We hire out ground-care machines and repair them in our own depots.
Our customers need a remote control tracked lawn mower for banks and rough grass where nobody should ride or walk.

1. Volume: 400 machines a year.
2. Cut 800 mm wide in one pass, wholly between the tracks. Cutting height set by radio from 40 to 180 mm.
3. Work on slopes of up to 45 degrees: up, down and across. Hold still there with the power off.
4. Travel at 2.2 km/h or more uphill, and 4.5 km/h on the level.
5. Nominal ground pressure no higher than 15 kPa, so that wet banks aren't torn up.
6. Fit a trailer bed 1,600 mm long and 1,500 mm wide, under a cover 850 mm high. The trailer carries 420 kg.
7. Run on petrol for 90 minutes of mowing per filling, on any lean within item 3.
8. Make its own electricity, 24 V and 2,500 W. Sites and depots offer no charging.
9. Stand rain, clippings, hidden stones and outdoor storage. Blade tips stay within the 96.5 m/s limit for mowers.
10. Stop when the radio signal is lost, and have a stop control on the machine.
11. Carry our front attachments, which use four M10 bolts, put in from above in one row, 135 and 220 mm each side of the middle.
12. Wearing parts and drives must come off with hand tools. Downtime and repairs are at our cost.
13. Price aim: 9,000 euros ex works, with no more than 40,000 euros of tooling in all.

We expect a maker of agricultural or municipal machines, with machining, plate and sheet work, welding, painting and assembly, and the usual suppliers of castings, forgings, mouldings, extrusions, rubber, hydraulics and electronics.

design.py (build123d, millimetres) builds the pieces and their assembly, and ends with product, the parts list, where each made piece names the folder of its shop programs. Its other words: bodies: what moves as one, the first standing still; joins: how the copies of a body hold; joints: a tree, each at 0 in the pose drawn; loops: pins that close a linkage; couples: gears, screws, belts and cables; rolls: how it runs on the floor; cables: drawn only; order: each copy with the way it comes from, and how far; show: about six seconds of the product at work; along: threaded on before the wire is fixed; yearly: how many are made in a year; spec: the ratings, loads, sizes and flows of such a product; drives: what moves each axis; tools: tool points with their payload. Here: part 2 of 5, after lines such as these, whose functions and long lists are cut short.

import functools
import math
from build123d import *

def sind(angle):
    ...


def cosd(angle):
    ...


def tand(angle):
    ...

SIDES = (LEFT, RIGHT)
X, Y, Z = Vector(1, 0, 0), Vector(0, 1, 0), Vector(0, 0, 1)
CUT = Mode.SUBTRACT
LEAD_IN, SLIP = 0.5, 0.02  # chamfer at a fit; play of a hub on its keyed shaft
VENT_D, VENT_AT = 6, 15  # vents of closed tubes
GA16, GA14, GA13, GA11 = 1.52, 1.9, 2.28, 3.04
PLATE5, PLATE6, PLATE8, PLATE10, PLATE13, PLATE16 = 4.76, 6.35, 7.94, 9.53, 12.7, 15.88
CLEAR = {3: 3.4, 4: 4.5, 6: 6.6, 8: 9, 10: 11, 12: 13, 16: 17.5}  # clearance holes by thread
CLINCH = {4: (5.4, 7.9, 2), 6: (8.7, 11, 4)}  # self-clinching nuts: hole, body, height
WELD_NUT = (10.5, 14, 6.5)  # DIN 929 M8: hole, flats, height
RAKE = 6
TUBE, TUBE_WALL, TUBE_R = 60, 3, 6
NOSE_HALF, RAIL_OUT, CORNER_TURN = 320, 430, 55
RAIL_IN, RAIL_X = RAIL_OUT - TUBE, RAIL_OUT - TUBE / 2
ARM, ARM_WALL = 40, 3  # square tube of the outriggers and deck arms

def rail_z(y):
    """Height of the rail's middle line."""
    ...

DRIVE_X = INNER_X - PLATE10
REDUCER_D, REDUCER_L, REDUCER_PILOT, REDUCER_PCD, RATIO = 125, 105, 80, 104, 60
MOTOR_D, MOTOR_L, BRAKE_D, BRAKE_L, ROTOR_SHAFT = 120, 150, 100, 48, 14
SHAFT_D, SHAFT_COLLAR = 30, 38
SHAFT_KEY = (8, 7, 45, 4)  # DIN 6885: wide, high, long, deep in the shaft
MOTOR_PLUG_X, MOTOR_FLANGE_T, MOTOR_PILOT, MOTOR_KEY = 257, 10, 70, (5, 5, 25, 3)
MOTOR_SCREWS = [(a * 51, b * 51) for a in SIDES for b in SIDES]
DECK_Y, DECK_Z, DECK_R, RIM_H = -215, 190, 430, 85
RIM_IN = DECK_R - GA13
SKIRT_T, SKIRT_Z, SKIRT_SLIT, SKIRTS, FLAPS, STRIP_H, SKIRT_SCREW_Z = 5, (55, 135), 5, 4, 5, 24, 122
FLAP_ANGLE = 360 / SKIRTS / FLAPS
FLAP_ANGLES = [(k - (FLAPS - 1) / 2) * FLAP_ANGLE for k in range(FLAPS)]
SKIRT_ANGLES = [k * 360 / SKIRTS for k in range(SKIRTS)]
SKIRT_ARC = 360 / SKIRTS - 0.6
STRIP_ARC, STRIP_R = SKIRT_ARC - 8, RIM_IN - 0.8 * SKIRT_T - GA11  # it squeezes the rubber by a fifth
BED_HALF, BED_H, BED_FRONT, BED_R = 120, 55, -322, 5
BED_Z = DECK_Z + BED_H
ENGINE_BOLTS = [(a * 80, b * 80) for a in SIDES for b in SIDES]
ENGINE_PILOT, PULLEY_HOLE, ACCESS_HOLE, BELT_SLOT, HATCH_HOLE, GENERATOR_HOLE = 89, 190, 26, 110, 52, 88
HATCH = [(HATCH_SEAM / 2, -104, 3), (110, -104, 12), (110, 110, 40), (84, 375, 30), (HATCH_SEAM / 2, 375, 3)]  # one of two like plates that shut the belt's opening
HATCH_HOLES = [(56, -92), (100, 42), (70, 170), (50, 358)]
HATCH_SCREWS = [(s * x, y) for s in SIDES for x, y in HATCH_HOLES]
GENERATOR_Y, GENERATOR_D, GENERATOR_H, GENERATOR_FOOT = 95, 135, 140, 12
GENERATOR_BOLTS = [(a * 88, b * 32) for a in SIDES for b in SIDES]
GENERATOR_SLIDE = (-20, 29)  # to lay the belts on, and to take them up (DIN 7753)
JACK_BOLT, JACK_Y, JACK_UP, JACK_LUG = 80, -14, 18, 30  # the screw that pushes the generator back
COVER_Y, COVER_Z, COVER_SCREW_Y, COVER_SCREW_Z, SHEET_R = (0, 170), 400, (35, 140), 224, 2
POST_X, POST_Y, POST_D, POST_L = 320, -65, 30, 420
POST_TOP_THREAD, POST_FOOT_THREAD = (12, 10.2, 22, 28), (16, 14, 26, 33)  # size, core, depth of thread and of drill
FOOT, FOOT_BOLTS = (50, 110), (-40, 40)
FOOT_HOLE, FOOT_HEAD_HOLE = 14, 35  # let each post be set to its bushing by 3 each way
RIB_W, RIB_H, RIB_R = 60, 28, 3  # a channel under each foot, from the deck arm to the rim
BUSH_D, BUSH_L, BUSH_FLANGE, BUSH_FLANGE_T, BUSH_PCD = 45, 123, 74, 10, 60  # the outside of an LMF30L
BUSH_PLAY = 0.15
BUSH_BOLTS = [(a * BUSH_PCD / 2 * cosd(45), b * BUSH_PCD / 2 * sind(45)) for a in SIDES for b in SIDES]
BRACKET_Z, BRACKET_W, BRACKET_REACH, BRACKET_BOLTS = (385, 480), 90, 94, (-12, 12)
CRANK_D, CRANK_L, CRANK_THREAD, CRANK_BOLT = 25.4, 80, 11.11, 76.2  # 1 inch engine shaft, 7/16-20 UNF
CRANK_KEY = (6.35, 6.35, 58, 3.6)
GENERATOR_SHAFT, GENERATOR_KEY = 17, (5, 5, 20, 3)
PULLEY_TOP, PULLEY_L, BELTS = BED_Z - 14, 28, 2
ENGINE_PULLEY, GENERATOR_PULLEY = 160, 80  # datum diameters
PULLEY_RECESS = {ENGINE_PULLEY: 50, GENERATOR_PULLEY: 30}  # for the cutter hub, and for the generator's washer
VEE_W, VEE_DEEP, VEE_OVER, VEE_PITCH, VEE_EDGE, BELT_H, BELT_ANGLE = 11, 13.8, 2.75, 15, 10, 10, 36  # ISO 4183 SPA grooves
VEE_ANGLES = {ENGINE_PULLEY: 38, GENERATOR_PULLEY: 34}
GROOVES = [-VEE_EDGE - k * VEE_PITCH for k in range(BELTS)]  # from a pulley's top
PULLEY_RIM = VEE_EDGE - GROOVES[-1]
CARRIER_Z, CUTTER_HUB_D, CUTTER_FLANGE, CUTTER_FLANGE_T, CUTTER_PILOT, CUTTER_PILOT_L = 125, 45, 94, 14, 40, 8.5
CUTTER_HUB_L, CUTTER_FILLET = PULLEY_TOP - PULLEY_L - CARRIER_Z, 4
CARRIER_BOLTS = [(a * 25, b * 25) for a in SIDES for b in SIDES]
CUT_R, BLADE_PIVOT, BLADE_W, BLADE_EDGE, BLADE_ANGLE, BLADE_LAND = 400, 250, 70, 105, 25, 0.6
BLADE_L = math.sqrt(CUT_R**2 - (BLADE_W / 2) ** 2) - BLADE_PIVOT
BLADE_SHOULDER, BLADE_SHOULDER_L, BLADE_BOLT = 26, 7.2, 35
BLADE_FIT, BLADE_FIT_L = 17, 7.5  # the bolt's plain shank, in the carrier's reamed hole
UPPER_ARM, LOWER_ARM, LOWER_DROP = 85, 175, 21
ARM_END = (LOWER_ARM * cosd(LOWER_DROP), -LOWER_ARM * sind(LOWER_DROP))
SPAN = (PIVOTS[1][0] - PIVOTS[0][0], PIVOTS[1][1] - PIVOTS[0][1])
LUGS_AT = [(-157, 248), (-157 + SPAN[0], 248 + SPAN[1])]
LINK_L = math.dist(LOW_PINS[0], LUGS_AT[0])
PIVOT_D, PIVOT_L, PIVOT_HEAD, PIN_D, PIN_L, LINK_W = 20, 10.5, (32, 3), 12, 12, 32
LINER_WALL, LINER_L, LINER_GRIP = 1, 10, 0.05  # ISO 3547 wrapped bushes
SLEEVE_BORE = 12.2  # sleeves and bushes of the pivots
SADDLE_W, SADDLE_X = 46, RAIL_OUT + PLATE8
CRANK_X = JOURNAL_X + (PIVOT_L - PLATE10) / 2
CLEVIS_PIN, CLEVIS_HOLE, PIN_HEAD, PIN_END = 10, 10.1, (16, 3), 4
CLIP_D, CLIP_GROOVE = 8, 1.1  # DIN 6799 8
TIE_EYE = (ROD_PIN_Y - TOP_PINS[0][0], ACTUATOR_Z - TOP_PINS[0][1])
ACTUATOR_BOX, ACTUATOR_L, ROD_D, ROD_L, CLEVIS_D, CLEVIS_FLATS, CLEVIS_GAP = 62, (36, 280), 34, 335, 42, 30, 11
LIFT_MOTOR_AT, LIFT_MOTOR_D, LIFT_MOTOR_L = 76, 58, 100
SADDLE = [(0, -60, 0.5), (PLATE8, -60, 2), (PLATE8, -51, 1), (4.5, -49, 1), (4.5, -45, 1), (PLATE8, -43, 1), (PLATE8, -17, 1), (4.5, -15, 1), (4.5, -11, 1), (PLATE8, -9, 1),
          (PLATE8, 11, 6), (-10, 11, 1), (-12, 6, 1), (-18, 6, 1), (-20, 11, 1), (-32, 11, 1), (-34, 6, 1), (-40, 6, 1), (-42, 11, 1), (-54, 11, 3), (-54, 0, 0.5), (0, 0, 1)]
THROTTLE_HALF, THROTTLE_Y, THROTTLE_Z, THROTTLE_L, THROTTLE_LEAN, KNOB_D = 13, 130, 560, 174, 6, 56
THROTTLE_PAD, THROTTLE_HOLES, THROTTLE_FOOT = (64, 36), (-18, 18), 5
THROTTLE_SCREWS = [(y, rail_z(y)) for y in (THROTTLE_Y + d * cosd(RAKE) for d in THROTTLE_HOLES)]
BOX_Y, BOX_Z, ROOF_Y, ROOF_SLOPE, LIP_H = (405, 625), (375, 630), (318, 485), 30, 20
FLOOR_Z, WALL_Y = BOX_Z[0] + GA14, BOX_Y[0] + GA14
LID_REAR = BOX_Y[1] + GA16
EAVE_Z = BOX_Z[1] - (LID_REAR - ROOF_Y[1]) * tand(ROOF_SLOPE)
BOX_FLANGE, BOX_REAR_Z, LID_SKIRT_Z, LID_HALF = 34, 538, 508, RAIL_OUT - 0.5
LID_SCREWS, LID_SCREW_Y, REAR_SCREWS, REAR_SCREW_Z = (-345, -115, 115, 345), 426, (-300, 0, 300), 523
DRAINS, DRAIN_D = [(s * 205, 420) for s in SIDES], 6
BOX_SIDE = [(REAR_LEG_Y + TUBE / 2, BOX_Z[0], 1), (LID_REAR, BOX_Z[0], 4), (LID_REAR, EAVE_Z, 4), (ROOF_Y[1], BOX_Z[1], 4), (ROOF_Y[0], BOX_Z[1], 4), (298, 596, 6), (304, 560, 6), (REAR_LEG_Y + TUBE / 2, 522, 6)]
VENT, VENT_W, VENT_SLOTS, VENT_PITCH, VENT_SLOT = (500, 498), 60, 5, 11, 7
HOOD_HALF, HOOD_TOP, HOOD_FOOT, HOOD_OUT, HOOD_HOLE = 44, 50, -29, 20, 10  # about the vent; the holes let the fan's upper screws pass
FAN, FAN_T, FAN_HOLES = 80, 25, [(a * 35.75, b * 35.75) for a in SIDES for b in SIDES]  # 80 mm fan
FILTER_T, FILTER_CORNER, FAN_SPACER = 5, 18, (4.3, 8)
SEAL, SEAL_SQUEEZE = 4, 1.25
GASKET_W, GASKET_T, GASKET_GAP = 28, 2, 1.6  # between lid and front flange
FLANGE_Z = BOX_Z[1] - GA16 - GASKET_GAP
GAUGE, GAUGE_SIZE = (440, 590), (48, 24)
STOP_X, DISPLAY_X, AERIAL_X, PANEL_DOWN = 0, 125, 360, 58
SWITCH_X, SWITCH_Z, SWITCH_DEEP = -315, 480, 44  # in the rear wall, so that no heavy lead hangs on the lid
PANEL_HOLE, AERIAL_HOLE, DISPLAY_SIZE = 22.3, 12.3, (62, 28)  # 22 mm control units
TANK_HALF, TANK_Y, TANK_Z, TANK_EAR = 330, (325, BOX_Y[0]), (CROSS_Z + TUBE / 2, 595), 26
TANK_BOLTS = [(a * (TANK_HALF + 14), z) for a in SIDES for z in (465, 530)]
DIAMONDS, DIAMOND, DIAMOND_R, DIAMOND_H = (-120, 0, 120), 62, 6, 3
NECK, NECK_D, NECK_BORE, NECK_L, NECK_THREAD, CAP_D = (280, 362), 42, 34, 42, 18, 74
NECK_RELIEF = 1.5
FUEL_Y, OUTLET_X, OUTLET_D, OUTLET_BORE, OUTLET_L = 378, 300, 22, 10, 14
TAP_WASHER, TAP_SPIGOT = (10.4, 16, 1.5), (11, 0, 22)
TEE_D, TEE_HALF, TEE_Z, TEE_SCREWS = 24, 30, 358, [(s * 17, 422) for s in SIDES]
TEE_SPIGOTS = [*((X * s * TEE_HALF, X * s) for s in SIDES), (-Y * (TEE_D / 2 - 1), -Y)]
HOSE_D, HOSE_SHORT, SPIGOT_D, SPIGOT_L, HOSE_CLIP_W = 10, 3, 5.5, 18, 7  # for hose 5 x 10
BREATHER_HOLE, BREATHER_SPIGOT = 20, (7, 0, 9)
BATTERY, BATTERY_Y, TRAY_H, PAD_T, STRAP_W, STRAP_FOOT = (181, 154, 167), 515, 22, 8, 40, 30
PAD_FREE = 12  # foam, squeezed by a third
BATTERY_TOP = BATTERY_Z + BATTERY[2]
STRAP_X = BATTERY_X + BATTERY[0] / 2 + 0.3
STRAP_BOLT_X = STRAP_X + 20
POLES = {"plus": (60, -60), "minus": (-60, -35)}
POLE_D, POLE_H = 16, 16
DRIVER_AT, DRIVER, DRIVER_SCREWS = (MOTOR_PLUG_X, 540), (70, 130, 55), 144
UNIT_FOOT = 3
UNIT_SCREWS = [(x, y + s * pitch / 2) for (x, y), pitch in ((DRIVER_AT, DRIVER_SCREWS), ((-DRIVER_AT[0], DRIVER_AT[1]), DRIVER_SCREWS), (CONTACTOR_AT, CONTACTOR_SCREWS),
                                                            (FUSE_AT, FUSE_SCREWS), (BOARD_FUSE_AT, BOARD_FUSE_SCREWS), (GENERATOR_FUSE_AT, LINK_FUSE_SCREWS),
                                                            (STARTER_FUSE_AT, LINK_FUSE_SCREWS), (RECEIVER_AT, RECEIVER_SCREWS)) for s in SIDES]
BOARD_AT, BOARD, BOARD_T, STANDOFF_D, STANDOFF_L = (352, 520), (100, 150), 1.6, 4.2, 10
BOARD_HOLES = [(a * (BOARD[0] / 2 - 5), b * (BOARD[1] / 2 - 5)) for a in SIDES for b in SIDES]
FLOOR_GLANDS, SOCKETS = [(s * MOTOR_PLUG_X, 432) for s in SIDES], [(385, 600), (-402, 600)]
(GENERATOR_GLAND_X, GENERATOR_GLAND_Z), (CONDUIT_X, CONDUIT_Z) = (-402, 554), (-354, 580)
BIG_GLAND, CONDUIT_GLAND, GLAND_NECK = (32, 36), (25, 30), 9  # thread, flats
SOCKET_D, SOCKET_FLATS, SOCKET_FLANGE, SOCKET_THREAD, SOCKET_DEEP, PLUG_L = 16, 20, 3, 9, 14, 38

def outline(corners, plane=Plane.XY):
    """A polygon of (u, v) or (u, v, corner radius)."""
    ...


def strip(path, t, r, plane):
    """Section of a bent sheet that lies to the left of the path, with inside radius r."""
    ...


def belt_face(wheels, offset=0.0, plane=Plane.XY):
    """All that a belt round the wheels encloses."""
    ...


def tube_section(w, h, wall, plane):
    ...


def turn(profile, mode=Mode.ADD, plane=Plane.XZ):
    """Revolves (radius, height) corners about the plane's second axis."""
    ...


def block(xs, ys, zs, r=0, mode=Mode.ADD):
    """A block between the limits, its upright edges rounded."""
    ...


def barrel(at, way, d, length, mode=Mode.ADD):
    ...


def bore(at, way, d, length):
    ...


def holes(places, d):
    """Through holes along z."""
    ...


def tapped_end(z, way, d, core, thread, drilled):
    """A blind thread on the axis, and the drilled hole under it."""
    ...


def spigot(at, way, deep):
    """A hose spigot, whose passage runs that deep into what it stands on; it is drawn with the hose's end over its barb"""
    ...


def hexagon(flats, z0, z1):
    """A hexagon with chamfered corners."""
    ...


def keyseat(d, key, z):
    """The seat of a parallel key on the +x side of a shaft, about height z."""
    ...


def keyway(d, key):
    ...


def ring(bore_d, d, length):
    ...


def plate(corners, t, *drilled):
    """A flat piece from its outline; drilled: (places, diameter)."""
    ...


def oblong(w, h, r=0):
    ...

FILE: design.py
def make_motor_stator():
    """z = 0 on the reducer's mounting face."""
    r, front, rear = MOTOR_D / 2, -REDUCER_L, -REDUCER_L - MOTOR_L
    shaft = ROTOR_SHAFT / 2 + 0.1
    with BuildPart() as part:
        turn([(shaft, front + 3), (MOTOR_PILOT / 2 - 0.52, front + 3), (MOTOR_PILOT / 2 - 0.02, front + 2.5), (MOTOR_PILOT / 2 - 0.02, front), (r, front), (r, rear), (shaft, rear), (shaft, rear + 22), (31, rear + 22), (31, front - 22), (shaft, front - 22)])
        with Locations((0, 0, front - MOTOR_L / 2)):
            with PolarLocations(r, 20, start_angle=9):
                Box(10, 6, MOTOR_L - 70, mode=CUT)
        with BuildSketch(Plane.XY.offset(front)):
            RectangleRounded(REDUCER_D + 1, REDUCER_D + 1, 12)
            Circle(MOTOR_PILOT / 2, mode=CUT)
            with Locations(*MOTOR_SCREWS):
                Circle(CLEAR[8] / 2, mode=CUT)
        extrude(amount=-MOTOR_FLANGE_T)
        for s in SIDES:  # the plug goes on the side that faces forward
            barrel((s * (r - 4), 0, MOTOR_PLUG_X - DRIVE_X), X * s, 24, 14)
    return part.part


def make_motor_rotor():
    front, rear, shaft = -REDUCER_L, -REDUCER_L - MOTOR_L, ROTOR_SHAFT / 2
    with BuildPart() as part:
        turn([(0, front + 34), (shaft - LEAD_IN, front + 34), (shaft, front + 33.5), (shaft, front - 22.1), (30.4, front - 22.1), (30.4, rear + 22.1), (shaft, rear + 22.1), (shaft, rear - 30), (0, rear - 30)])
        add(Pos(0, 0, front + 19) * parallel_key(ROTOR_SHAFT, MOTOR_KEY))
    return part.part


def make_motor_brake():
    rear = -REDUCER_L - MOTOR_L
    with BuildPart() as part:
        turn([(ROTOR_SHAFT / 2 + 0.2, rear), (BRAKE_D / 2, rear), (BRAKE_D / 2, rear - BRAKE_L, 8), (0, rear - BRAKE_L), (0, rear - 31), (ROTOR_SHAFT / 2 + 0.2, rear - 31)])
    return part.part


def parallel_key(d, key):
    """On the +x side of a shaft along z."""
    with BuildPart() as part:
        with BuildSketch(Plane.YZ.offset(d / 2 - key[3])):
            SlotOverall(key[2], key[0], rotation=90)
        extrude(amount=key[1])
    return part.part


def make_sprocket_key():
    return parallel_key(SHAFT_D, SHAFT_KEY)


# ---------------------------------------------------------------- deck, about the crankshaft and from the floor


def make_deck_top():
    with BuildPart() as part:
        with BuildSketch():
            Circle(RIM_IN)
            Circle(PULLEY_HOLE / 2, mode=CUT)
            with Locations((0, (GENERATOR_Y - DECK_Y) / 2)):  # the belts are changed from below
                SlotCenterToCenter(GENERATOR_Y - DECK_Y, BELT_SLOT, rotation=90, mode=CUT)
        extrude(amount=GA13)
        holes(ENGINE_BOLTS, ACCESS_HOLE)
        holes(HATCH_SCREWS, CLINCH[6][0])
        holes([(s * POST_X, POST_Y - DECK_Y + d) for s in SIDES for d in FOOT_BOLTS], FOOT_HOLE)
        holes([(s * POST_X, POST_Y - DECK_Y) for s in SIDES], FOOT_HEAD_HOLE)
    return part.part


def make_belt_hatch():
    """Keeps the clippings off the belt; the two halves meet at the cutter's hub, so that they come off while it stays"""
    return plate(HATCH, GA14, ([(0, 0)], HATCH_HOLE), (HATCH_HOLES, CLEAR[6]))


def hoop(r, t, zs, arc):
    """A rolled strip of inside radius r, about +x."""
    revolve(outline([(r, zs[0]), (r + t, zs[0]), (r + t, zs[1]), (r, zs[1])], Plane.XZ.rotated((0, 0, -arc / 2))), Axis.Z, arc)


def radial_holes(angles, d):
    for angle in angles:
        way = Vector(cosd(angle), sind(angle))
        bore(way * (DECK_R - 20) + Z * SKIRT_SCREW_Z, way, d, 30)


RIM_ARC = 359.9


def make_deck_rim():
    with BuildPart() as part:
        hoop(RIM_IN, GA13, (DECK_Z - RIM_H, DECK_Z), RIM_ARC)
        radial_holes([a + b + 180 / SKIRTS for a in SKIRT_ANGLES for b in FLAP_ANGLES], CLEAR[6])
    return part.part


def make_skirt():
    with BuildPart() as part:
        hoop(RIM_IN - SKIRT_T, SKIRT_T, SKIRT_Z, SKIRT_ARC)
        radial_holes(FLAP_ANGLES, CLEAR[6])
        with Locations((0, 0, SKIRT_Z[0])):
            with PolarLocations(RIM_IN, FLAPS - 1, FLAP_ANGLES[0] + FLAP_ANGLE / 2, (FLAPS - 1) * FLAP_ANGLE):
                Box(20, SKIRT_SLIT, 2 * (DECK_Z - RIM_H - SKIRT_Z[0]), mode=CUT)
    return part.part


def make_skirt_strip():
    with BuildPart() as part:
        hoop(STRIP_R, GA11, (SKIRT_SCREW_Z - STRIP_H / 2, SKIRT_SCREW_Z + STRIP_H / 2), STRIP_ARC)
        radial_holes(FLAP_ANGLES, CLEAR[6])
    return part.part


BED_REAR = LUGS_AT[1][0] - ARM / 2


def make_engine_bed():
    """An open channel that carries engine and generator and covers their belt."""
    with BuildPart() as part:
        extrude(strip([(BED_HALF, DECK_Z), (BED_HALF, BED_Z), (-BED_HALF, BED_Z), (-BED_HALF, DECK_Z)], PLATE5, BED_R, Plane.XZ.offset(DECK_Y - BED_FRONT)), BED_REAR - BED_FRONT, dir=Y)
        holes([(0, 0)], ENGINE_PILOT + 0.5)
        holes(ENGINE_BOLTS, CLEAR[8])
        holes([(x, y + GENERATOR_Y - DECK_Y) for x, y in GENERATOR_BOLTS], WELD_NUT[0])
        holes([(0, GENERATOR_Y - DECK_Y)], GENERATOR_HOLE)
        for y in COVER_SCREW_Y:
            bore((-2 * BED_HALF, y - DECK_Y, COVER_SCREW_Z), X, CLINCH[6][0], 4 * BED_HALF)
    return part.part


def make_jack_lug():
    """About the jack screw"""
    half = JACK_LUG / 2
    return plate([(-half, -JACK_UP), (half, -JACK_UP), (half, half, 10), (-half, half, 10)], PLATE10, ([(0, 0)], 8))


def make_bed_end():
    half, high = BED_HALF - PLATE5, BED_H - PLATE5
    return plate([(-half, 0), (half, 0), (half, high, BED_R + 1), (-half, high, BED_R + 1)], GA13)


def make_deck_arm():
    """From the engine bed to a front lug."""
    with BuildPart() as part:
        extrude(tube_section(ARM, ARM, ARM_WALL, Plane.XY), CRANK_X - BED_HALF)
        bore((0, 0, VENT_AT), X, VENT_D, ARM)
    return part.part


def make_deck_bar():
    with BuildPart() as part:
        extrude(tube_section(ARM, ARM, ARM_WALL, Plane.XY), CRANK_X, both=True)
        bore((0, 0, 2 * BED_HALF), -Y, VENT_D, ARM)
    return part.part


def deck_lug(pin_z):
    """About its pin."""
    foot, half = DECK_Z - pin_z - 4, ARM / 2 + 4
    return plate([(-half, foot, 5), (half, foot, 5), (half, foot + 2 * half, 20), (15, 16, 13), (-15, 16, 13), (-half, foot + 2 * half, 20)], PLATE10, ([(0, 0)], 10))


def make_front_lug():
    return deck_lug(LUGS_AT[0][1])


def make_rear_lug():
    return deck_lug(LUGS_AT[1][1])


def make_generator_cover():
    """Top, front and two sides, folded from one sheet; the sides reach down beside the bed."""
    half, relief = BED_HALF + GA16, SHEET_R + GA16 + 1.5
    front, rear = (y - DECK_Y for y in COVER_Y)
    with BuildPart() as part:
        extrude(strip([(half, COVER_SCREW_Z - 10), (half, COVER_Z), (-half, COVER_Z), (-half, COVER_SCREW_Z - 10)], GA16, SHEET_R, Plane.XZ.offset(-front - relief)), rear - front - relief, dir=Y)
        extrude(strip([(front + 20, COVER_Z), (front, COVER_Z), (front, BED_Z + 2)], GA16, SHEET_R, Plane.YZ), half - relief, both=True)
        for y in COVER_SCREW_Y:
            bore((-2 * half, y - DECK_Y, COVER_SCREW_Z), X, CLEAR[6], 4 * half)
        with BuildSketch(Plane.YZ):
            with Locations(((front + rear) / 2, 325)):
                with GridLocations(0, 18, 1, 6):
                    SlotOverall(100, 7)
        extrude(amount=2 * half, both=True, mode=CUT)
        with BuildSketch(Plane.XZ.offset(-front)):  # it drops over the jack screw
            with Locations((0, BED_Z)):
                SlotCenterToCenter(2 * JACK_UP, 12, rotation=90)
        extrude(amount=-GA16, mode=CUT)
    return part.part


def make_post_foot():
    return plate(oblong(*FOOT, 6), PLATE10, ([(0, d) for d in FOOT_BOLTS], CLEAR[8]), ([(0, 0)], CLEAR[16]))


def make_deck_rib():
    """About the post, hanging from the deck's underside; +x is outboard. Both ends are cut to meet the rim, so that it fits either side"""
    half, flat = RIB_W / 2, RIB_W / 2 - RIB_R - GA11
    short, long = (DECK_Y + math.sqrt(RIM_IN**2 - (POST_X + x) ** 2) - POST_Y for x in (half, -flat))
    end = [(half, short), (flat, short), (-flat, long), (-half, long)]
    with BuildPart() as part:
        extrude(strip([(half, -RIB_H), (half, 0), (-half, 0), (-half, -RIB_H)], GA11, RIB_R, Plane.XZ), long, both=True)
        extrude(outline([*end, *((x, -y) for x, y in end[::-1])]), RIB_H, dir=-Z, mode=Mode.INTERSECT)
        holes([(0, d) for d in FOOT_BOLTS], FOOT_HOLE)
        holes([(0, 0)], FOOT_HEAD_HOLE)
    return part.part


def make_guide_post():
    with BuildPart() as part:
        turn([(0, 0), (POST_D / 2 - 1, 0), (POST_D / 2, 1), (POST_D / 2, POST_L - 1), (POST_D / 2 - 1, POST_L), (0, POST_L)])
        tapped_end(0, 1, *POST_FOOT_THREAD)
        tapped_end(POST_L, -1, *POST_TOP_THREAD)
    return part.part


def make_post_bracket():
    """About the post; its web lies on the rail at +x."""
    web = RAIL_IN - POST_X
    tip = web - BRACKET_REACH
    with BuildPart() as part:
        extrude(strip([(tip, BRACKET_Z[0]), (web, BRACKET_Z[0]), (web, BRACKET_Z[1]), (tip, BRACKET_Z[1])], PLATE5, BED_R, Plane.XZ), BRACKET_W / 2, both=True)
        extrude(outline([(tip, -BRACKET_W / 2, 14), (web + 1, -BRACKET_W / 2), (web + 1, BRACKET_W / 2), (tip, BRACKET_W / 2, 14)]), BRACKET_Z[1], dir=Z, mode=Mode.INTERSECT)
        holes([(0, 0)], BUSH_D + 0.4)
        for x, y in BUSH_BOLTS:
            bore((x, y, BRACKET_Z[1]), -Z, CLEAR[6], PLATE5)
        for d in BRACKET_BOLTS:  # wide enough for the rail's slope on either side
            bore((web, d, rail_z(POST_Y)), -X, CLEAR[10], PLATE5)
    return part.part


def make_post_bushing():
    """z = 0 under its flange."""
    inside = (POST_D + BUSH_PLAY) / 2
    with BuildPart() as part:
        turn([(inside, BUSH_FLANGE_T), (BUSH_FLANGE / 2, BUSH_FLANGE_T), (BUSH_FLANGE / 2, 0), (BUSH_D / 2, 0), (BUSH_D / 2, BUSH_FLANGE_T - BUSH_L + 1),
              (BUSH_D / 2 - 1, BUSH_FLANGE_T - BUSH_L), (inside + 1, BUSH_FLANGE_T - BUSH_L), (inside, BUSH_FLANGE_T - BUSH_L + 1)])
        with Locations(*[(x, y, BUSH_FLANGE_T) for x, y in BUSH_BOLTS]):
            CounterBoreHole(CLEAR[6] / 2, 5.5, 6, BUSH_FLANGE_T)
    return part.part


# ---------------------------------------------------------------- engine: z = 0 on its mounting face, head toward -y

CASE_R, CASE_H, HEAD_Y, COWL_FRONT, COWL_TOP, GRILLE_Z = 122, 172, -212, -235, 288, 160
SILENCER = ((-212, -128), (-230, -15), (25, 115))
ENGINE_PLUG, FUEL_NIPPLE, THROTTLE_STOP = (-112, 118, 70), (-55, 130, 150), (-176, 20, 200)
OIL_FILLER, OIL_FILLER_L = Plane((162, 138, 200), z_dir=(0.2, 0.35, 1)), 58


def make_engine_block():
    with BuildPart() as part:
        block((-104, 104), (-104, 104), (0, 26), 24)
        turn([(0, -4), (ENGINE_PILOT / 2, -4), (ENGINE_PILOT / 2, 12), (CASE_R - 14, 12), (CASE_R, 40), (CASE_R, CASE_H), (0, CASE_H)])
        block((-42, 42), (HEAD_Y, -100), (58, 150), 6)
        for k in range(8):  # cooling fins
            block((-60, 60), (HEAD_Y + 12 * k, HEAD_Y + 12 * k + 4), (40, CASE_H - 4))
        barrel((-40, -165, 70), -X, 30, -SILENCER[0][1] - 40)  # exhaust port
        barrel((-95, 70, 60), Z, 62, 100)  # starter motor
        barrel(ENGINE_PLUG, -Y, 28, 70)
        barrel(FUEL_NIPPLE, -Y, 12, 30)
        spigot(FUEL_NIPPLE, Y, 10)
        barrel((40, -155, 135), X, 30, 86)  # carburettor
        turn([(0, 62), (5, 62), (5, 68), (22, 68, 8), (22, 104), (26, 104), (26, 110), (14, 110), (14, 135), (0, 135)], plane=Plane.XZ.shift_origin((95, 0, 0)).offset(155))  # its bowl
        barrel((40, -178, 72), X, 16, 36)  # spark plug's cap
        turn([(0, -4), (17.6, -4), (17.6, 29.9), (40.1, 29.9), (40.1, 60.1), (0, 60.1)], CUT)
        for x, y in ENGINE_BOLTS:
            bore((x, y, 0), Z, 8, 20)
    return part.part


def cowl_level(z, front, nose, cheek_x, wide, rear):
    """One level of the faceted cowl."""
    half = [(nose, front, 14), (cheek_x, front * 0.62, 40), (wide, -35, 60), (wide, rear * 0.42, 70), (wide * 0.45, rear, 70)]
    return outline([*half, *((-x, y, r) for x, y, r in half[::-1])], Plane.XY.offset(z))


def screw_heads(places, way):
    """Pan heads of a bought unit's own screws."""
    for at in places:
        barrel(at, way, 8, 2.5)
        bore(Vector(at) + way * 1, way, 3, 1.5)


def make_engine_cowl():
    with BuildPart() as part:
        loft([cowl_level(CASE_H, COWL_FRONT, 84, 128, 170, 168), cowl_level(222, COWL_FRONT, 84, 128, 170, 168), cowl_level(240, COWL_FRONT + 8, 76, 116, 160, 160)], ruled=True)
        loft([cowl_level(230, COWL_FRONT + 9, 66, 104, 154, 156), cowl_level(250, COWL_FRONT + 22, 60, 100, 152, 154), cowl_level(COWL_TOP, -146, 50, 106, 144, 146)], ruled=True)
        extrude(outline([(-84, COWL_FRONT, 14), (84, COWL_FRONT, 14), (106, -190, 6), (-106, -190, 6)], Plane.XY.offset(88)), CASE_H - 88 + 1, dir=Z)
        block((-62, 62), (HEAD_Y, -180), (80, CASE_H), mode=CUT)
        extrude(outline(oblong(88, 80, 10), Plane.XZ.offset(-COWL_FRONT).shift_origin((0, COWL_FRONT, GRILLE_Z))), -8, mode=CUT)
        # the label's recess in its frame, a ridge along each edge of the nose, and a chamfered shoulder on each flank
        slope = Plane((0, (COWL_FRONT + 22 - 146) / 2, (250 + COWL_TOP) / 2), x_dir=X, z_dir=(0, 250 - COWL_TOP, -146 - COWL_FRONT - 22))
        extrude(outline([(-45, -33, 7), (45, -33, 7), (39, 31, 7), (-39, 31, 7)], slope.offset(-3)), 5, dir=slope.z_dir)
        extrude(outline([(-41, -29, 4), (41, -29, 4), (35, 27, 4), (-35, 27, 4)], slope.offset(-1)), 4, dir=slope.z_dir, mode=CUT)
        for s in SIDES:
            loft([outline([(s * x, y) for x, y in corners], Plane.XY.offset(z)) for z, corners in
                  ((236, [(50, -220), (72, -220), (122, -100), (50, -100)]), (252, [(52, -208), (66, -208), (116, -100), (52, -100)]), (COWL_TOP - 3, [(48, -151), (56, -151), (100, -100), (48, -100)]))], ruled=True)
            shoulder = [(s * x, y) for x, y in ((80, -165), (110, -160), (172, -45), (172, 62), (80, 62))]
            extrude(outline(shoulder, Plane.XY.offset(214)), 34, dir=Z)
            extrude(outline(shoulder, Plane.XY.offset(248)), 14, dir=Z, taper=42)
        pod = [(110, 56), (190, 56), (204, 72), (204, 124), (110, 124)]  # over the governor
        extrude(outline(pod, Plane.XY.offset(216)), 50, dir=Z)
        extrude(outline(pod, Plane.XY.offset(266)), 12, dir=Z, taper=42)
        # air cleaner with its lid and catch, and the carburettor and choke cover behind it
        for xs, ys, zs in (((126, 245), (-205, -48), (108, 198)), ((140, 238), (-36, 160), (138, 224))):
            with BuildPart(mode=Mode.PRIVATE) as box:
                block(xs, ys, zs)
                fillet(box.edges(), 14)
                seam = (zs[1] - 20, zs[1] - 18)
                block(xs, ys, seam, mode=CUT)
                block((xs[0] + 1.5, xs[1] - 1.5), (ys[0] + 1.5, ys[1] - 1.5), seam, 12.5)
            add(box.part)
        block((200, 250), (-186, -72), (126, 172), 4)
        for z in (136, 149, 162):
            block((248, 251), (-168, -104), (z - 1.5, z + 1.5), mode=CUT)
        screw_heads([(250, y, z) for y in (-177, -94) for z in (135, 163)], X)
        block((190, 253), (-84, -58), (120, 204), 5)
        block((251, 254), (-78, -64), (130, 190), mode=CUT)
        block((178, 226), (-150, -100), (190, 203), 8)
        block((180, 222), (-14, 46), (216, 231), 8)
        for y in (-2, 10, 22, 34):
            block((186, 216), (y - 2, y + 2), (229, 231), mode=CUT)
        barrel(OIL_FILLER.origin, OIL_FILLER.z_dir, 26, OIL_FILLER_L)
        barrel(THROTTLE_STOP, X, 14, 20)
    return part.part


def make_oil_cap():
    """z = 0 on the filler tube; it carries the dipstick."""
    with BuildPart() as part:
        turn([(0, 0), (21, 0), (21, 18, 4), (0, 18)])
        with PolarLocations(23, 12):
            Cylinder(4, 40, mode=CUT)
    return part.part


def make_fan_screen():
    with BuildPart() as part:
        turn([(0, 0), (138, 0), (136, 6), (106, 11), (106, 15), (98, 15), (98, 12), (34, 17), (32, 19), (0, 19)])
        for r, z in [*((r, 9) for r in range(38, 96, 9)), *((r, 4) for r in (110, 119, 128))]:
            turn([(r, z), (r + 4, z), (r + 4, 20), (r, 20)], CUT)
        with Locations((0, 0, 10)):
            with PolarLocations(66, 16):
                Box(66, 2.5, 9)
    return part.part


def make_rocker_cover():
    """z = 0 in the window of the cowl."""
    with BuildPart() as part:
        extrude(outline(oblong(80, 72, 9)), 12, dir=Z, taper=6)
        with Locations((0, 0, 12)):
            with GridLocations(13, 30, 5, 2):
                Box(5, 22, 6, mode=CUT)
        screw_heads([(a * 33.5, b * 29.5, 12) for a in SIDES for b in SIDES], Z)
    return part.part


def make_silencer():
    with BuildPart() as part:
        block(*SILENCER)
        fillet(part.edges(), 18)
        barrel((-170, SILENCER[1][0] + 5, 55), -Y, 24, 11)
        bore((-170, SILENCER[1][0] - 6, 55), Y, 20, 30)
    return part.part


def make_silencer_guard():
    """Welded wire, clipped on the silencer."""
    (x0, x1), (y0, y1), (z0, z1) = SILENCER
    out, top, wire = x0 - 12, z1 + 12, 4
    with BuildPart() as part:
        for k in range(7):
            y = y0 + 22 + k * (y1 - y0 - 44) / 6
            with BuildLine(mode=Mode.PRIVATE) as hoop_path:
                FilletPolyline((x1 - 22, y, z1), (x1 - 22, y, top), (out, y, top), (out, y, z0 + 22), (x0, y, z0 + 22), radius=7)
            with BuildSketch(Plane((x1 - 22, y, z1)), mode=Mode.PRIVATE) as section:
                Circle(wire / 2)
            sweep(section.sketch, hoop_path.line)
        for x, z in ((x1 - 36, top + 3), (x1 - 58, top + 3), (x1 - 80, top + 3), (out - 3, top - 18), (out - 3, top - 42), (out - 3, top - 66)):
            barrel((x, y0 - 14, z), Y, wire - 0.5, y1 - y0 + 14)
        for x in (x1 - 36, x1 - 58, x1 - 80):  # the grid across its front
            barrel((x, y0 - 11, z0), Z, wire - 1, top - z0 + 6)
        for z in (top - 18, top - 42, top - 66):
            barrel((out - 6, y0 - 12.5, z), X, wire - 1.5, x1 - out - 14)
    return part.part


CRANK_SHOULDER = PULLEY_TOP - BED_Z
CRANK_KEY_Z = CRANK_SHOULDER - 4 - CRANK_KEY[2] / 2


def make_crankshaft():
    with BuildPart() as part:
        turn([(0, -CRANK_L), (CRANK_D / 2 - 1, -CRANK_L), (CRANK_D / 2, 1 - CRANK_L), (CRANK_D / 2, CRANK_SHOULDER), (17.5, CRANK_SHOULDER), (17.5, 30), (40, 30), (40, 60), (0, 60)])
        bore((0, 0, -CRANK_L), Z, CRANK_THREAD, 32)
        keyseat(CRANK_D, CRANK_KEY, CRANK_KEY_Z)
    return part.part


def make_crank_key():
    return parallel_key(CRANK_D, CRANK_KEY)


GENERATOR_PLUG = (-30, 74, 80)

def make_generator_stator():
    """Its fan draws air in through the diodes at the top, and throws it out through the slots."""
    r, (ahead, astern), (bolt_x, bolt_y) = GENERATOR_D / 2, GENERATOR_SLIDE, GENERATOR_BOLTS[0]
    with BuildPart() as part:
        block((-bolt_x, bolt_x), (-52, 52), (0, GENERATOR_FOOT))
        for s in SIDES:
            block((s * bolt_x - 14, s * bolt_x + 14), (-bolt_y - astern - 11, bolt_y - ahead + 11), (0, GENERATOR_FOOT), 10)
        turn([(0, 0), (r, 0), (r, GENERATOR_H, 14), (0, GENERATOR_H)])
        with Locations((0, 0, 45), (0, 0, 110)):
            with PolarLocations(r, 18):
                Box(16, 10, 26, mode=CUT)
        with Locations((0, 0, GENERATOR_H)):
            with PolarLocations(34, 12):
                Box(28, 7, 16, mode=CUT)
        barrel(GENERATOR_PLUG, -Y, 24, 25)  # boot over its two studs
        turn([(0, 0), (12.6, 0), (12.6, 24.9), (41, 24.9), (41, 110.1), (0, 110.1)], CUT)
        with BuildSketch():  # slots for the belt's tension
            with Locations(*[(x, y - (ahead + astern) / 2) for x, y in GENERATOR_BOLTS]):
                SlotCenterToCenter(astern - ahead, CLEAR[8], rotation=90)
        extrude(amount=GENERATOR_FOOT, mode=CUT)
    return part.part


def make_generator_rotor():
    end, r = CRANK_SHOULDER - PULLEY_L + 1, GENERATOR_SHAFT / 2
    with BuildPart() as part:
        turn([(0, end), (r - LEAD_IN, end), (r, end + LEAD_IN), (r, CRANK_SHOULDER), (12.5, CRANK_SHOULDER), (12.5, 25), (40.4, 25), (40.4, 110), (0, 110)])
        bore((0, 0, end), Z, 8, 20)
        keyseat(GENERATOR_SHAFT, GENERATOR_KEY, CRANK_SHOULDER - PULLEY_L / 2)
    return part.part


def make_generator_key():
    return parallel_key(GENERATOR_SHAFT, GENERATOR_KEY)


def vee(depth, angle=BELT_ANGLE):
    """Half the width of the belt or its groove that far under the rim."""
    return VEE_W / 2 + (VEE_OVER - depth) * tand(angle / 2)


def pulley(pitch_d, shaft, key):
    """z = 0 on the face that meets the shaft's shoulder."""
    r, inside, recess = pitch_d / 2 + VEE_OVER, (shaft + SLIP) / 2, PULLEY_RECESS[pitch_d] / 2
    mouth, root = (vee(depth, VEE_ANGLES[pitch_d]) for depth in (0, VEE_DEEP))
    with BuildPart() as part:
        turn([(inside + LEAD_IN, 0), (r, 0), (r, -PULLEY_RIM), (recess, -PULLEY_RIM), (recess, -PULLEY_L), (inside, -PULLEY_L), (inside, -LEAD_IN)])
        for middle in GROOVES:
            turn([(r, middle + mouth), (r - VEE_DEEP, middle + root), (r - VEE_DEEP, middle - root), (r, middle - mouth)], CUT)
        keyway(shaft, key)
    return part.part


def make_engine_pulley():
    return pulley(ENGINE_PULLEY, CRANK_D, CRANK_KEY)


def make_generator_pulley():
    return pulley(GENERATOR_PULLEY, GENERATOR_SHAFT, GENERATOR_KEY)


def make_belt():
    wheels = [((0, 0), ENGINE_PULLEY / 2 + VEE_OVER), ((0, GENERATOR_Y - DECK_Y), GENERATOR_PULLEY / 2 + VEE_OVER)]
    with BuildPart() as part:
        extrude(belt_face(wheels), vee(0), both=True)
        extrude(belt_face(wheels, -BELT_H), vee(0), both=True, mode=CUT)
        for face in (part.faces().sort_by(Axis.Z)[end] for end in (0, -1)):
            chamfer(face.inner_wires()[0].edges(), BELT_H - 0.05, vee(0) - vee(BELT_H), reference=face)
    return part.part


def make_cutter_hub():
    """z = 0 on the face that bears on the carrier."""
    inside = (CRANK_D + SLIP) / 2
    with BuildPart() as part:
        turn([(inside, -CUTTER_PILOT_L), (CUTTER_PILOT / 2 - LEAD_IN, -CUTTER_PILOT_L), (CUTTER_PILOT / 2, LEAD_IN - CUTTER_PILOT_L), (CUTTER_PILOT / 2, 0), (CUTTER_FLANGE / 2, 0), (CUTTER_FLANGE / 2, CUTTER_FLANGE_T),
              (CUTTER_HUB_D / 2, CUTTER_FLANGE_T, CUTTER_FILLET), (CUTTER_HUB_D / 2, CUTTER_HUB_L), (inside + LEAD_IN, CUTTER_HUB_L), (inside, CUTTER_HUB_L - LEAD_IN)])
        keyway(CRANK_D, CRANK_KEY)
        holes(CARRIER_BOLTS, 10)
    return part.part


def make_blade_carrier():
    tip, half = BLADE_PIVOT + 35, BLADE_W / 2
    corners = [(tip, -half, 25), (tip, half, 25), (0, 58, 300), (-tip, half, 25), (-tip, -half, 25), (0, -58, 300)]
    return plate(corners, PLATE8, ([(0, 0)], CUTTER_PILOT + 0.3), (CARRIER_BOLTS, CLEAR[10]), ([(s * BLADE_PIVOT, 0) for s in SIDES], BLADE_FIT))


def blade_blank():
    half = BLADE_W / 2
    return plate([(-half, -half, 30), (BLADE_L, -half), (BLADE_L, half), (-half, half, 30)], PLATE6, ([(0, 0)], BLADE_SHOULDER + 0.4))


def make_blade():
    """About its pivot. It leads with -y, bevel up; the other edge is ground from below, so that it lies the same way once the blade is turned over."""
    half, run = BLADE_W / 2, (PLATE6 - BLADE_LAND) / tand(BLADE_ANGLE)
    with BuildPart() as part:
        add(blade_blank())
        for s, land, face in ((-1, BLADE_LAND, PLATE6), (1, PLATE6 - BLADE_LAND, 0)):
            extrude(outline([(s * half, land), (s * half, face), (s * (half - run), face)], Plane.YZ.offset(BLADE_L)), BLADE_EDGE, dir=-X, mode=CUT)
    return part.part


# ---------------------------------------------------------------- lift


def saddle(places, d):
    """Along z; the rail's top outer corner is the origin."""
    with BuildPart() as part:
        extrude(outline(SADDLE), SADDLE_W / 2, both=True)
        for z in places:
            bore((0, -TUBE / 2, z), X, d, PLATE8)
    return part.part


def make_pivot_saddle():
    return saddle([0], CLEAR[12])


def make_bracket_saddle():
    return saddle(BRACKET_BOLTS, CLEAR[8])


def make_pivot_spacer():
    return ring(CLEAR[12], 36, PLATE8)


def make_pivot_sleeve():
    """z = 0 at the root of its journal; the flange spreads the bolt's force on the saddle or spacer."""
    r, (head_d, head_t) = PIVOT_D / 2, PIVOT_HEAD
    with BuildPart() as part:
        turn([(SLEEVE_BORE / 2, -head_t), (head_d / 2, -head_t), (head_d / 2, 0), (r, 0), (r, PIVOT_L - 0.3), (r - 0.3, PIVOT_L), (SLEEVE_BORE / 2, PIVOT_L)])
    return part.part


def make_bell_crank():
    """About its pivot."""
    with BuildPart() as part:
        with BuildSketch():
            add(belt_face([((0, 0), 26), ((0, UPPER_ARM), 17)]))
            add(belt_face([((0, 0), 26), (ARM_END, 17)]))
            fillet(vertices().sort_by_distance((26, 16, 0))[0], 30)
        extrude(amount=PLATE10)
        holes([(0, 0)], PIVOT_D + 2 * LINER_WALL)
        holes([(0, UPPER_ARM), ARM_END], 10)
    return part.part


def make_tie_bar():
    """About its front pin; the upright takes the actuator's clevis."""
    with BuildPart() as part:
        with BuildSketch():
            add(belt_face([((0, 0), LINK_W / 2), (SPAN, LINK_W / 2)]))
            add(belt_face([((TIE_EYE[0], TIE_EYE[0] * tand(RAKE) + 4), 19), (TIE_EYE, 15)]))
        extrude(amount=PLATE10)
        holes([(0, 0), SPAN], PIN_D + 2 * LINER_WALL)
        holes([TIE_EYE], CLEVIS_HOLE)
    return part.part


def make_drop_link():
    with BuildPart() as part:
        with BuildSketch():
            with Locations((0, -LINK_L / 2)):
                SlotCenterToCenter(LINK_L, LINK_W, rotation=90)
        extrude(amount=PLATE10)
        holes([(0, 0), (0, -LINK_L)], PIN_D + 2 * LINER_WALL)
    return part.part


def make_pivot_bush():
    return ring(PIVOT_D + 0.08, PIVOT_D + 2 * LINER_WALL + LINER_GRIP, LINER_L)


def make_pin_bush():
    return ring(PIN_D + 0.08, PIN_D + 2 * LINER_WALL + LINER_GRIP, LINER_L)


def clevis(z, way):
    """A forked end round a pin along x at height z, open toward way."""
    turn([(0, z - way * 38), (CLEVIS_D / 2 - 3, z - way * 38), (CLEVIS_D / 2, z - way * 35), (CLEVIS_D / 2, z + way * 16, 8), (0, z + way * 16)])
    zs = sorted((z - way * 27, z + way * 17))
    block((-CLEVIS_GAP / 2, CLEVIS_GAP / 2), (-CLEVIS_D, CLEVIS_D), zs, mode=CUT)
    for s in SIDES:
        block(sorted((s * CLEVIS_FLATS / 2, s * CLEVIS_D)), (-CLEVIS_D, CLEVIS_D), zs, mode=CUT)
    bore((-CLEVIS_D, 0, z), X, CLEVIS_HOLE, 2 * CLEVIS_D)


def make_actuator_body():
    """Along z from its rear pin; the motor stands out toward -x."""
    half, (rear, front) = ACTUATOR_BOX / 2, ACTUATOR_L
    r, end = LIFT_MOTOR_D / 2, half + LIFT_MOTOR_L
    with BuildPart() as part:
        block((-half, half), (-half, half), (rear, front - 70), 4)
        block((3 - half, half - 3), (3 - half, half - 3), (front - 70, front - 66), 4)
        block((-half, half), (-half, half), (front - 66, front), 4)
        barrel((0, 0, front), Z, ROD_D + 10, 6)  # wiper
        clevis(0, -1)
        turn([(0, half), (r + 1.5, half), (r + 1.5, half + 8), (r, half + 8), (r, end - 8), (r + 1.5, end - 8), (r + 1.5, end, 2), (0, end)], plane=Plane((0, 0, LIFT_MOTOR_AT), x_dir=Z, z_dir=-Y))
        screw_heads([(-end, s * 20, LIFT_MOTOR_AT) for s in SIDES], -X)
        screw_heads([(a * 23, b * 23, front) for a in SIDES for b in SIDES], Z)
        bore((0, 0, front + 6), -Z, ROD_D + 0.1, 190)
    return part.part


def make_actuator_rod():
    """Along z, to its pin at z = 0."""
    with BuildPart() as part:
        barrel((0, 0, -ROD_L), Z, ROD_D, ROD_L - 36)
        clevis(0, 1)
    return part.part


PIN_GROOVE = CLEVIS_FLATS + 0.3


def make_clevis_pin():
    """z = 0 under its head; the groove takes a DIN 6799 8 clip."""
    r, (head_d, head_t), groove, end = CLEVIS_PIN / 2, PIN_HEAD, -PIN_GROOVE, -PIN_GROOVE - PIN_END
    with BuildPart() as part:
        turn([(0, head_t), (head_d / 2 - LEAD_IN, head_t), (head_d / 2, head_t - LEAD_IN), (head_d / 2, 0), (r, 0), (r, groove), (CLIP_D / 2, groove), (CLIP_D / 2, groove - CLIP_GROOVE),
              (r, groove - CLIP_GROOVE), (r, end + LEAD_IN), (r - LEAD_IN, end), (0, end)])
    return part.part


def make_e_clip():
    with BuildPart() as part:
        add(ring(CLIP_D, 16, 1))
        extrude(outline([(0, -3.3), (9, -3.9), (9, 3.9), (0, 3.3)]), 1, dir=Z, mode=CUT)
    return part.part


def make_throttle_base():
    """About the lever's pivot; it lies on a pad on the rail's inner face."""
    face = -THROTTLE_HALF
    screws = [(y - THROTTLE_Y, z - THROTTLE_Z) for y, z in THROTTLE_SCREWS]
    with BuildPart() as part:
        extrude(outline([(-30, screws[0][1] - 13, 5), (30, screws[0][1] - 13, 5), (30, -40), (-30, -40)], Plane.YZ.offset(face)), THROTTLE_FOOT, dir=X)
        extrude(outline([(-30, -58), (30, -58), (24, 22, 14), (-24, 22, 14)], Plane.YZ.offset(face)), -2 * face, dir=X)
        block((-6.1, 6.1), (-31, 31), (-20, 23), mode=CUT)
        bore((face, 0, 0), X, 12.1, -2 * face)
        for y, z in screws:
            bore((face, y, z), X, CLEAR[6], THROTTLE_FOOT)
    return part.part


def make_throttle_lever():
    with BuildPart() as part:
        barrel((-6, 0, 0), X, 34, 12)
        barrel((-THROTTLE_HALF, 0, 0), X, 12, 2 * THROTTLE_HALF)
        turn([(0, 10), (5.5, 10), (5.5, 48), (10, 52), (10, 66), (6, 70), (6, THROTTLE_L), (0, THROTTLE_L)])
        with Locations((0, 0, THROTTLE_L)):
            Sphere(KNOB_D / 2)
    return part.part


# ---------------------------------------------------------------- rear box and tank, in the frame's own coordinates


def make_box_tub():
    with BuildPart() as part:
        extrude(strip([(BOX_Y[0] + BOX_FLANGE, FLANGE_Z), (BOX_Y[0], FLANGE_Z), (BOX_Y[0], BOX_Z[0]), (BOX_Y[1], BOX_Z[0]), (BOX_Y[1], BOX_REAR_Z)], GA14, SHEET_R, Plane.YZ), RAIL_OUT, both=True)
        for places, d in ((UNIT_SCREWS + TEE_SCREWS, CLINCH[4][0]), (DRAINS, DRAIN_D), (FLOOR_GLANDS, BIG_GLAND[0] + 0.4), ([(s * STRAP_BOLT_X, BATTERY_Y) for s in SIDES], CLEAR[6]),
                          ([(BOARD_AT[0] + x, BOARD_AT[1] + y) for x, y in BOARD_HOLES], STANDOFF_D)):
            for x, y in places:
                bore((x, y, BOX_Z[0]), Z, d, GA14)
        for places, d in (([(GENERATOR_GLAND_X, GENERATOR_GLAND_Z)], BIG_GLAND[0] + 0.4), ([(CONDUIT_X, CONDUIT_Z)], CONDUIT_GLAND[0] + 0.4), (SOCKETS, SOCKET_D + 0.4), (TANK_BOLTS, CLINCH[6][0])):
            for x, z in places:
                bore((x, BOX_Y[0], z), Y, d, GA14)
        for x in LID_SCREWS:
            bore((x, LID_SCREW_Y, FLANGE_Z), -Z, CLINCH[6][0], GA14)
        for x in REAR_SCREWS:
            bore((x, BOX_Y[1], REAR_SCREW_Z), -Y, CLINCH[6][0], GA14)
        bore((SWITCH_X, BOX_Y[1], SWITCH_Z), -Y, PANEL_HOLE, GA14)
    return part.part


def box_side():
    with BuildPart() as part:
        extrude(outline(BOX_SIDE), GA13, dir=Z)
        with BuildSketch():
            with Locations(VENT):
                with GridLocations(0, VENT_PITCH, 1, VENT_SLOTS):
                    RectangleRounded(VENT_W, VENT_SLOT, 2)
        extrude(amount=GA13, mode=CUT)
    return part.part


def make_right_box_side():
    return box_side()


def make_left_box_side():
    with BuildPart() as part:
        add(box_side())
        holes([(VENT[0] + u, VENT[1] + v) for u, v in FAN_HOLES], CLEAR[4])
        with BuildSketch():
            with Locations(GAUGE):
                RectangleRounded(*GAUGE_SIZE, 3)
        extrude(amount=GA13, mode=CUT)
    return part.part


def make_vent_filter():
    """Open-cell mat behind each vent; its corners clear the fan's spacers"""
    far, near = FAN / 2, FAN / 2 - FILTER_CORNER
    half = [(near, -far, 3), (far, -near, 3), (far, near, 3), (near, far, 3)]
    return plate([*half, *((-x, y, r) for x, y, r in half[::-1])], FILTER_T)


def make_vent_hood():
    """About the vent, z outboard: a roof and a front keep rain and clippings off it."""
    with BuildPart() as part:
        extrude(strip([(HOOD_TOP, 0), (HOOD_TOP, HOOD_OUT), (HOOD_FOOT, HOOD_OUT)], GA16, SHEET_R, Plane.YZ), HOOD_HALF, both=True)
        holes([(u, v) for u, v in FAN_HOLES if v > 0], HOOD_HOLE)
    return part.part


PANEL = Plane((0, ROOF_Y[1] + PANEL_DOWN * cosd(ROOF_SLOPE), BOX_Z[1] - PANEL_DOWN * sind(ROOF_SLOPE)), x_dir=X, z_dir=(0, sind(ROOF_SLOPE), cosd(ROOF_SLOPE)))


def make_box_lid():
    """It laps over the tub at front and rear, so that rain runs off."""
    with BuildPart() as part:
        extrude(strip([(LID_REAR, LID_SKIRT_Z), (LID_REAR, EAVE_Z), (ROOF_Y[1], BOX_Z[1]), (ROOF_Y[0], BOX_Z[1]), (ROOF_Y[0], BOX_Z[1] - LIP_H)], GA16, SHEET_R, Plane.YZ), LID_HALF, both=True)
        block((NECK[0] - CAP_D / 2 - 4, NECK[0] + CAP_D / 2 + 4), (ROOF_Y[0] - 20, BOX_Y[0] - 2), (BOX_Z[1] - LIP_H - 1, BOX_Z[1]), 16, CUT)
        for x in LID_SCREWS:
            bore((x, LID_SCREW_Y, BOX_Z[1]), -Z, CLEAR[6], GA16)
        for x in REAR_SCREWS:
            bore((x, LID_REAR, REAR_SCREW_Z), -Y, CLEAR[6], GA16)
        with BuildSketch(PANEL):
            with Locations((STOP_X, 0)):
                Circle(PANEL_HOLE / 2)
            with Locations((AERIAL_X, 0)):
                Circle(AERIAL_HOLE / 2)
            with Locations((DISPLAY_X, 0)):
                RectangleRounded(*DISPLAY_SIZE, 3)
        extrude(amount=-GA16, mode=CUT)
    return part.part


def make_lid_seal():
    """Foam along each side plate from the tub's rear wall to its front flange, which the lid squeezes by 31%"""
    inset = GA16 - SEAL_SQUEEZE
    top, rear = BOX_Z[1] - inset, LID_REAR - inset
    path = [(rear, BOX_REAR_Z), (rear, EAVE_Z - inset * tand(45 - ROOF_SLOPE / 2)), (ROOF_Y[1] - inset * tand(ROOF_SLOPE / 2), top), (BOX_Y[0] + BOX_FLANGE, top)]
    with BuildPart() as part:
        extrude(strip(path, SEAL, SHEET_R, Plane.XY), SEAL, dir=Z)
    return part.part


def make_lid_gasket():
    """Keeps rain and spilt petrol out at the front flange; the lid squeezes it by a fifth"""
    screws = [(x, LID_SCREW_Y - BOX_Y[0] - BOX_FLANGE + GASKET_W / 2) for x in LID_SCREWS]
    return plate(oblong(2 * LID_HALF, GASKET_W, 1), GASKET_T, (screws, CLEAR[6]))


DIAMOND_Z = (TANK_Z[0] + TANK_Z[1]) / 2


def make_tank_shell():
    """Top, front and bottom; three diamonds stiffen the front."""
    back = TANK_Y[1] - GA16
    with BuildPart() as part:
        extrude(strip([(back, TANK_Z[1]), (TANK_Y[0], TANK_Z[1]), (TANK_Y[0], TANK_Z[0]), (back, TANK_Z[0])], GA16, SHEET_R, Plane.YZ), TANK_HALF, both=True)
        for x in DIAMONDS:
            for inward, mode in ((0, Mode.ADD), (GA16, CUT)):
                base = Plane((x, TANK_Y[0] + inward, DIAMOND_Z), x_dir=(1, 0, 1), z_dir=-Y)
                extrude(outline(oblong(DIAMOND + 2 * DIAMOND_H, DIAMOND + 2 * DIAMOND_H, DIAMOND_R + DIAMOND_H), base), DIAMOND_H, dir=-Y, taper=45, mode=mode)
        bore((*NECK, TANK_Z[1]), -Z, NECK_BORE, GA16)
        bore((0, FUEL_Y, TANK_Z[1]), -Z, BREATHER_HOLE, GA16)
        for s in SIDES:
            bore((s * OUTLET_X, FUEL_Y, TANK_Z[0]), Z, OUTLET_BORE, GA16)
    return part.part


def make_tank_back():
    """In x and z, with an ear at each end."""
    ear, top = TANK_HALF + TANK_EAR, TANK_BOLTS[1][1] + 14
    half = [(ear, TANK_Z[0], 6), (ear, top, 6), (TANK_HALF + 3, top, 2), (TANK_HALF + 3, TANK_Z[1], 2)]
    return plate([*half, *((-x, z, r) for x, z, r in half[::-1])], GA16, (TANK_BOLTS, CLEAR[6] + 0.4))


def make_tank_end():
    (front, back), (low, high) = (TANK_Y[0] + GA16, TANK_Y[1] - GA16), (TANK_Z[0] + GA16, TANK_Z[1] - GA16)
    return plate([(front, low, SHEET_R), (back, low), (back, high), (front, high, SHEET_R)], GA16)


def make_filler_neck():
    """M42 x 2 for the cap."""
    r, relief = NECK_D / 2, NECK_L - NECK_THREAD
    with BuildPart() as part:
        turn([(NECK_BORE / 2, 0), (r - NECK_RELIEF, 0), (r - NECK_RELIEF, relief), (r, relief), (r, NECK_L - NECK_RELIEF), (r - NECK_RELIEF, NECK_L), (NECK_BORE / 2, NECK_L)])
    return part.part


def make_fuel_cap():
    """z = 0 on the neck's rim; sealed, with a bail."""
    with BuildPart() as part:
        turn([(NECK_D / 2, -16), (CAP_D / 2, -16, 3), (CAP_D / 2, 2, 10), (CAP_D / 2 - 14, 22, 16), (0, 22), (0, 0), (NECK_D / 2, 0)])
        with Locations((0, 0, -8)):
            with PolarLocations(CAP_D / 2 + 3, 10):
                Cylinder(5.5, 30, mode=CUT)
        with Locations(Pos(0, 6, 12) * Rot(0, 90, 0)):
            Torus(15, 3)
        bore((0, 0, 0), -Z, NECK_D, 16)
    return part.part


def make_tank_outlet():
    with BuildPart() as part:
        turn([(OUTLET_BORE / 2, 0), (OUTLET_D / 2, 0), (OUTLET_D / 2, OUTLET_L - LEAD_IN), (OUTLET_D / 2 - LEAD_IN, OUTLET_L), (OUTLET_BORE / 2, OUTLET_L)])
    return part.part


def make_fuel_tap():
    """With its lever and strainer bowl; the M10 stem points to -z."""
    height = TAP_SPIGOT[2]
    with BuildPart() as part:
        add(hexagon(17, 0, 8))
        turn([(0, -10), (5, -10), (5, 0), (7, 0), (7, 12), (12, 14), (12, 32), (10, 33), (10, 52, 4), (0, 52)])
        barrel((0, 0, height), -X, 10, 19)
        block((-19, -15), (-3, 3), (height, height + 22), 1)
        spigot(TAP_SPIGOT, X, 10)
        bore((0, 0, -10), Z, 5, height + 13)
    return part.part


def make_fuel_tee():
    """About its axis; its foot lies under the box's floor."""
    floor, screws = BOX_Z[0] - TEE_Z, [(x, y - FUEL_Y) for x, y in TEE_SCREWS]
    with BuildPart() as part:
        barrel((-TEE_HALF, 0, 0), X, TEE_D, 2 * TEE_HALF)
        block((4 - TEE_HALF, TEE_HALF - 4), (-8, screws[0][1] + 7), (floor - UNIT_FOOT, floor), 4)
        block((-20, 20), (-5, 5), (0, floor))
        holes(screws, CLEAR[4])
        for at, way in TEE_SPIGOTS:
            spigot(at, way, 9)
        bore((4 - TEE_HALF, 0, 0), X, TEE_D - 8, 2 * TEE_HALF - 8)
    return part.part


def make_breather():
    """z = 0 on the tank's roof; the float hangs inside."""
    r = BREATHER_HOLE / 2
    with BuildPart() as part:
        turn([(0, -34), (r - 2, -34), (r - 2, -9), (r + 0.5, -GA16), (r, -GA16), (r, 0), (r + 4, 0), (r + 4, 2.5), (8, 2.5), (8, 15, 3), (0, 15)])
        spigot(BREATHER_SPIGOT, X, 9)
        bore((0, 0, -34), Z, 10, 46)
    return part.part


def make_hose_clip():
    with BuildPart() as part:
        add(ring(HOSE_D, HOSE_D + 1.6, HOSE_CLIP_W))
        for s in SIDES:  # its two ears
            block((s * 2 - 0.4, s * 2 + 0.4), (HOSE_D / 2, HOSE_D / 2 + 4), (1, HOSE_CLIP_W - 1))
    return part.part


def make_battery_tray():
    half = BATTERY[1] / 2 + GA14 + SHEET_R + 0.3
    with BuildPart() as part:
        extrude(strip([(-half, TRAY_H), (-half, 0), (half, 0), (half, TRAY_H)], GA14, SHEET_R, Plane.YZ), BATTERY[0] - 2, both=True)
    return part.part


STRAP_Z = BATTERY_TOP + PAD_T - FLOOR_Z


def make_battery_strap():
    foot = STRAP_X + STRAP_FOOT
    with BuildPart() as part:
        extrude(strip([(-foot, 0), (-STRAP_X, 0), (-STRAP_X, STRAP_Z), (STRAP_X, STRAP_Z), (STRAP_X, 0), (foot, 0)], GA14, SHEET_R, Plane.XZ), STRAP_W / 2, both=True)
        holes([(s * STRAP_BOLT_X, 0) for s in SIDES], CLEAR[6])
    return part.part


def make_battery_pad():
    return plate(oblong(2 * BATTERY[0] - 20, STRAP_W, 3), PAD_FREE)


def make_middle_pad():
    """Stands in the tray, presses the batteries apart against the strap's legs, and takes up the scatter of their cases."""
    top = BATTERY[2] + PAD_T - PAD_FREE
    half = [(BATTERY[1] / 2, 0), (BATTERY[1] / 2, TRAY_H, 3), (STRAP_W / 2, TRAY_H, 6), (STRAP_W / 2, top, 3)]
    return plate([*half, *((-c[0], *c[1:]) for c in half[::-1])], PAD_FREE)


def make_battery():
    with BuildPart() as part:
        block(*[(-size / 2, size / 2) for size in BATTERY[:2]], (0, BATTERY[2]), 5)
        for x, y in POLES.values():
            barrel((x, y, BATTERY[2]), Z, POLE_D, POLE_H)
    return part.part


def floor_unit(size, screws, terminals, fins=0):
    """A cased unit with a foot at each end and studs on its top."""
    w, d, h = size
    with BuildPart() as part:
        block((-w / 2, w / 2), (-d / 2, d / 2), (0, h), 3)
        block((-min(w, 60) / 2 + 3, min(w, 60) / 2 - 3), (-screws / 2 - 5, screws / 2 + 5), (0, UNIT_FOOT), 3)
        holes([(0, s * screws / 2) for s in SIDES], CLEAR[4])
        for x, y, stud in terminals:
            barrel((x, y, h), Z, stud, STUD_H)
        for k in range(fins):
            for s in SIDES:
                block(sorted((s * w / 2, s * (w / 2 - 6))), (-d / 2, d / 2), (10 + 8 * k, 14 + 8 * k), mode=CUT)
    return part.part


STUD_H = 8
DRIVER_STUDS = {"plus": (-18, 25, 14), "minus": (18, 25, 14), "motor": (0, -18, 24), "signal": (22, -45, 12)}
CONTACTOR_STUDS = {"in": (0, -20, 14), "out": (0, 20, 14), "coil": (14, 0, 8)}
FUSE_STUDS = {"in": (0, -24, 14), "out": (0, 24, 14)}
BOARD_FUSE_STUDS = {"in": (0, 14, 10), "out": (0, -14, 10)}
LINK_FUSE_STUDS = {"in": (0, 14, 14), "out": (0, -14, 14)}
RECEIVER_STUDS = {"signal": (0, -12, 10), "aerial": (0, 12, 8)}


def make_motor_driver():
    return floor_unit(DRIVER, DRIVER_SCREWS, DRIVER_STUDS.values(), 5)
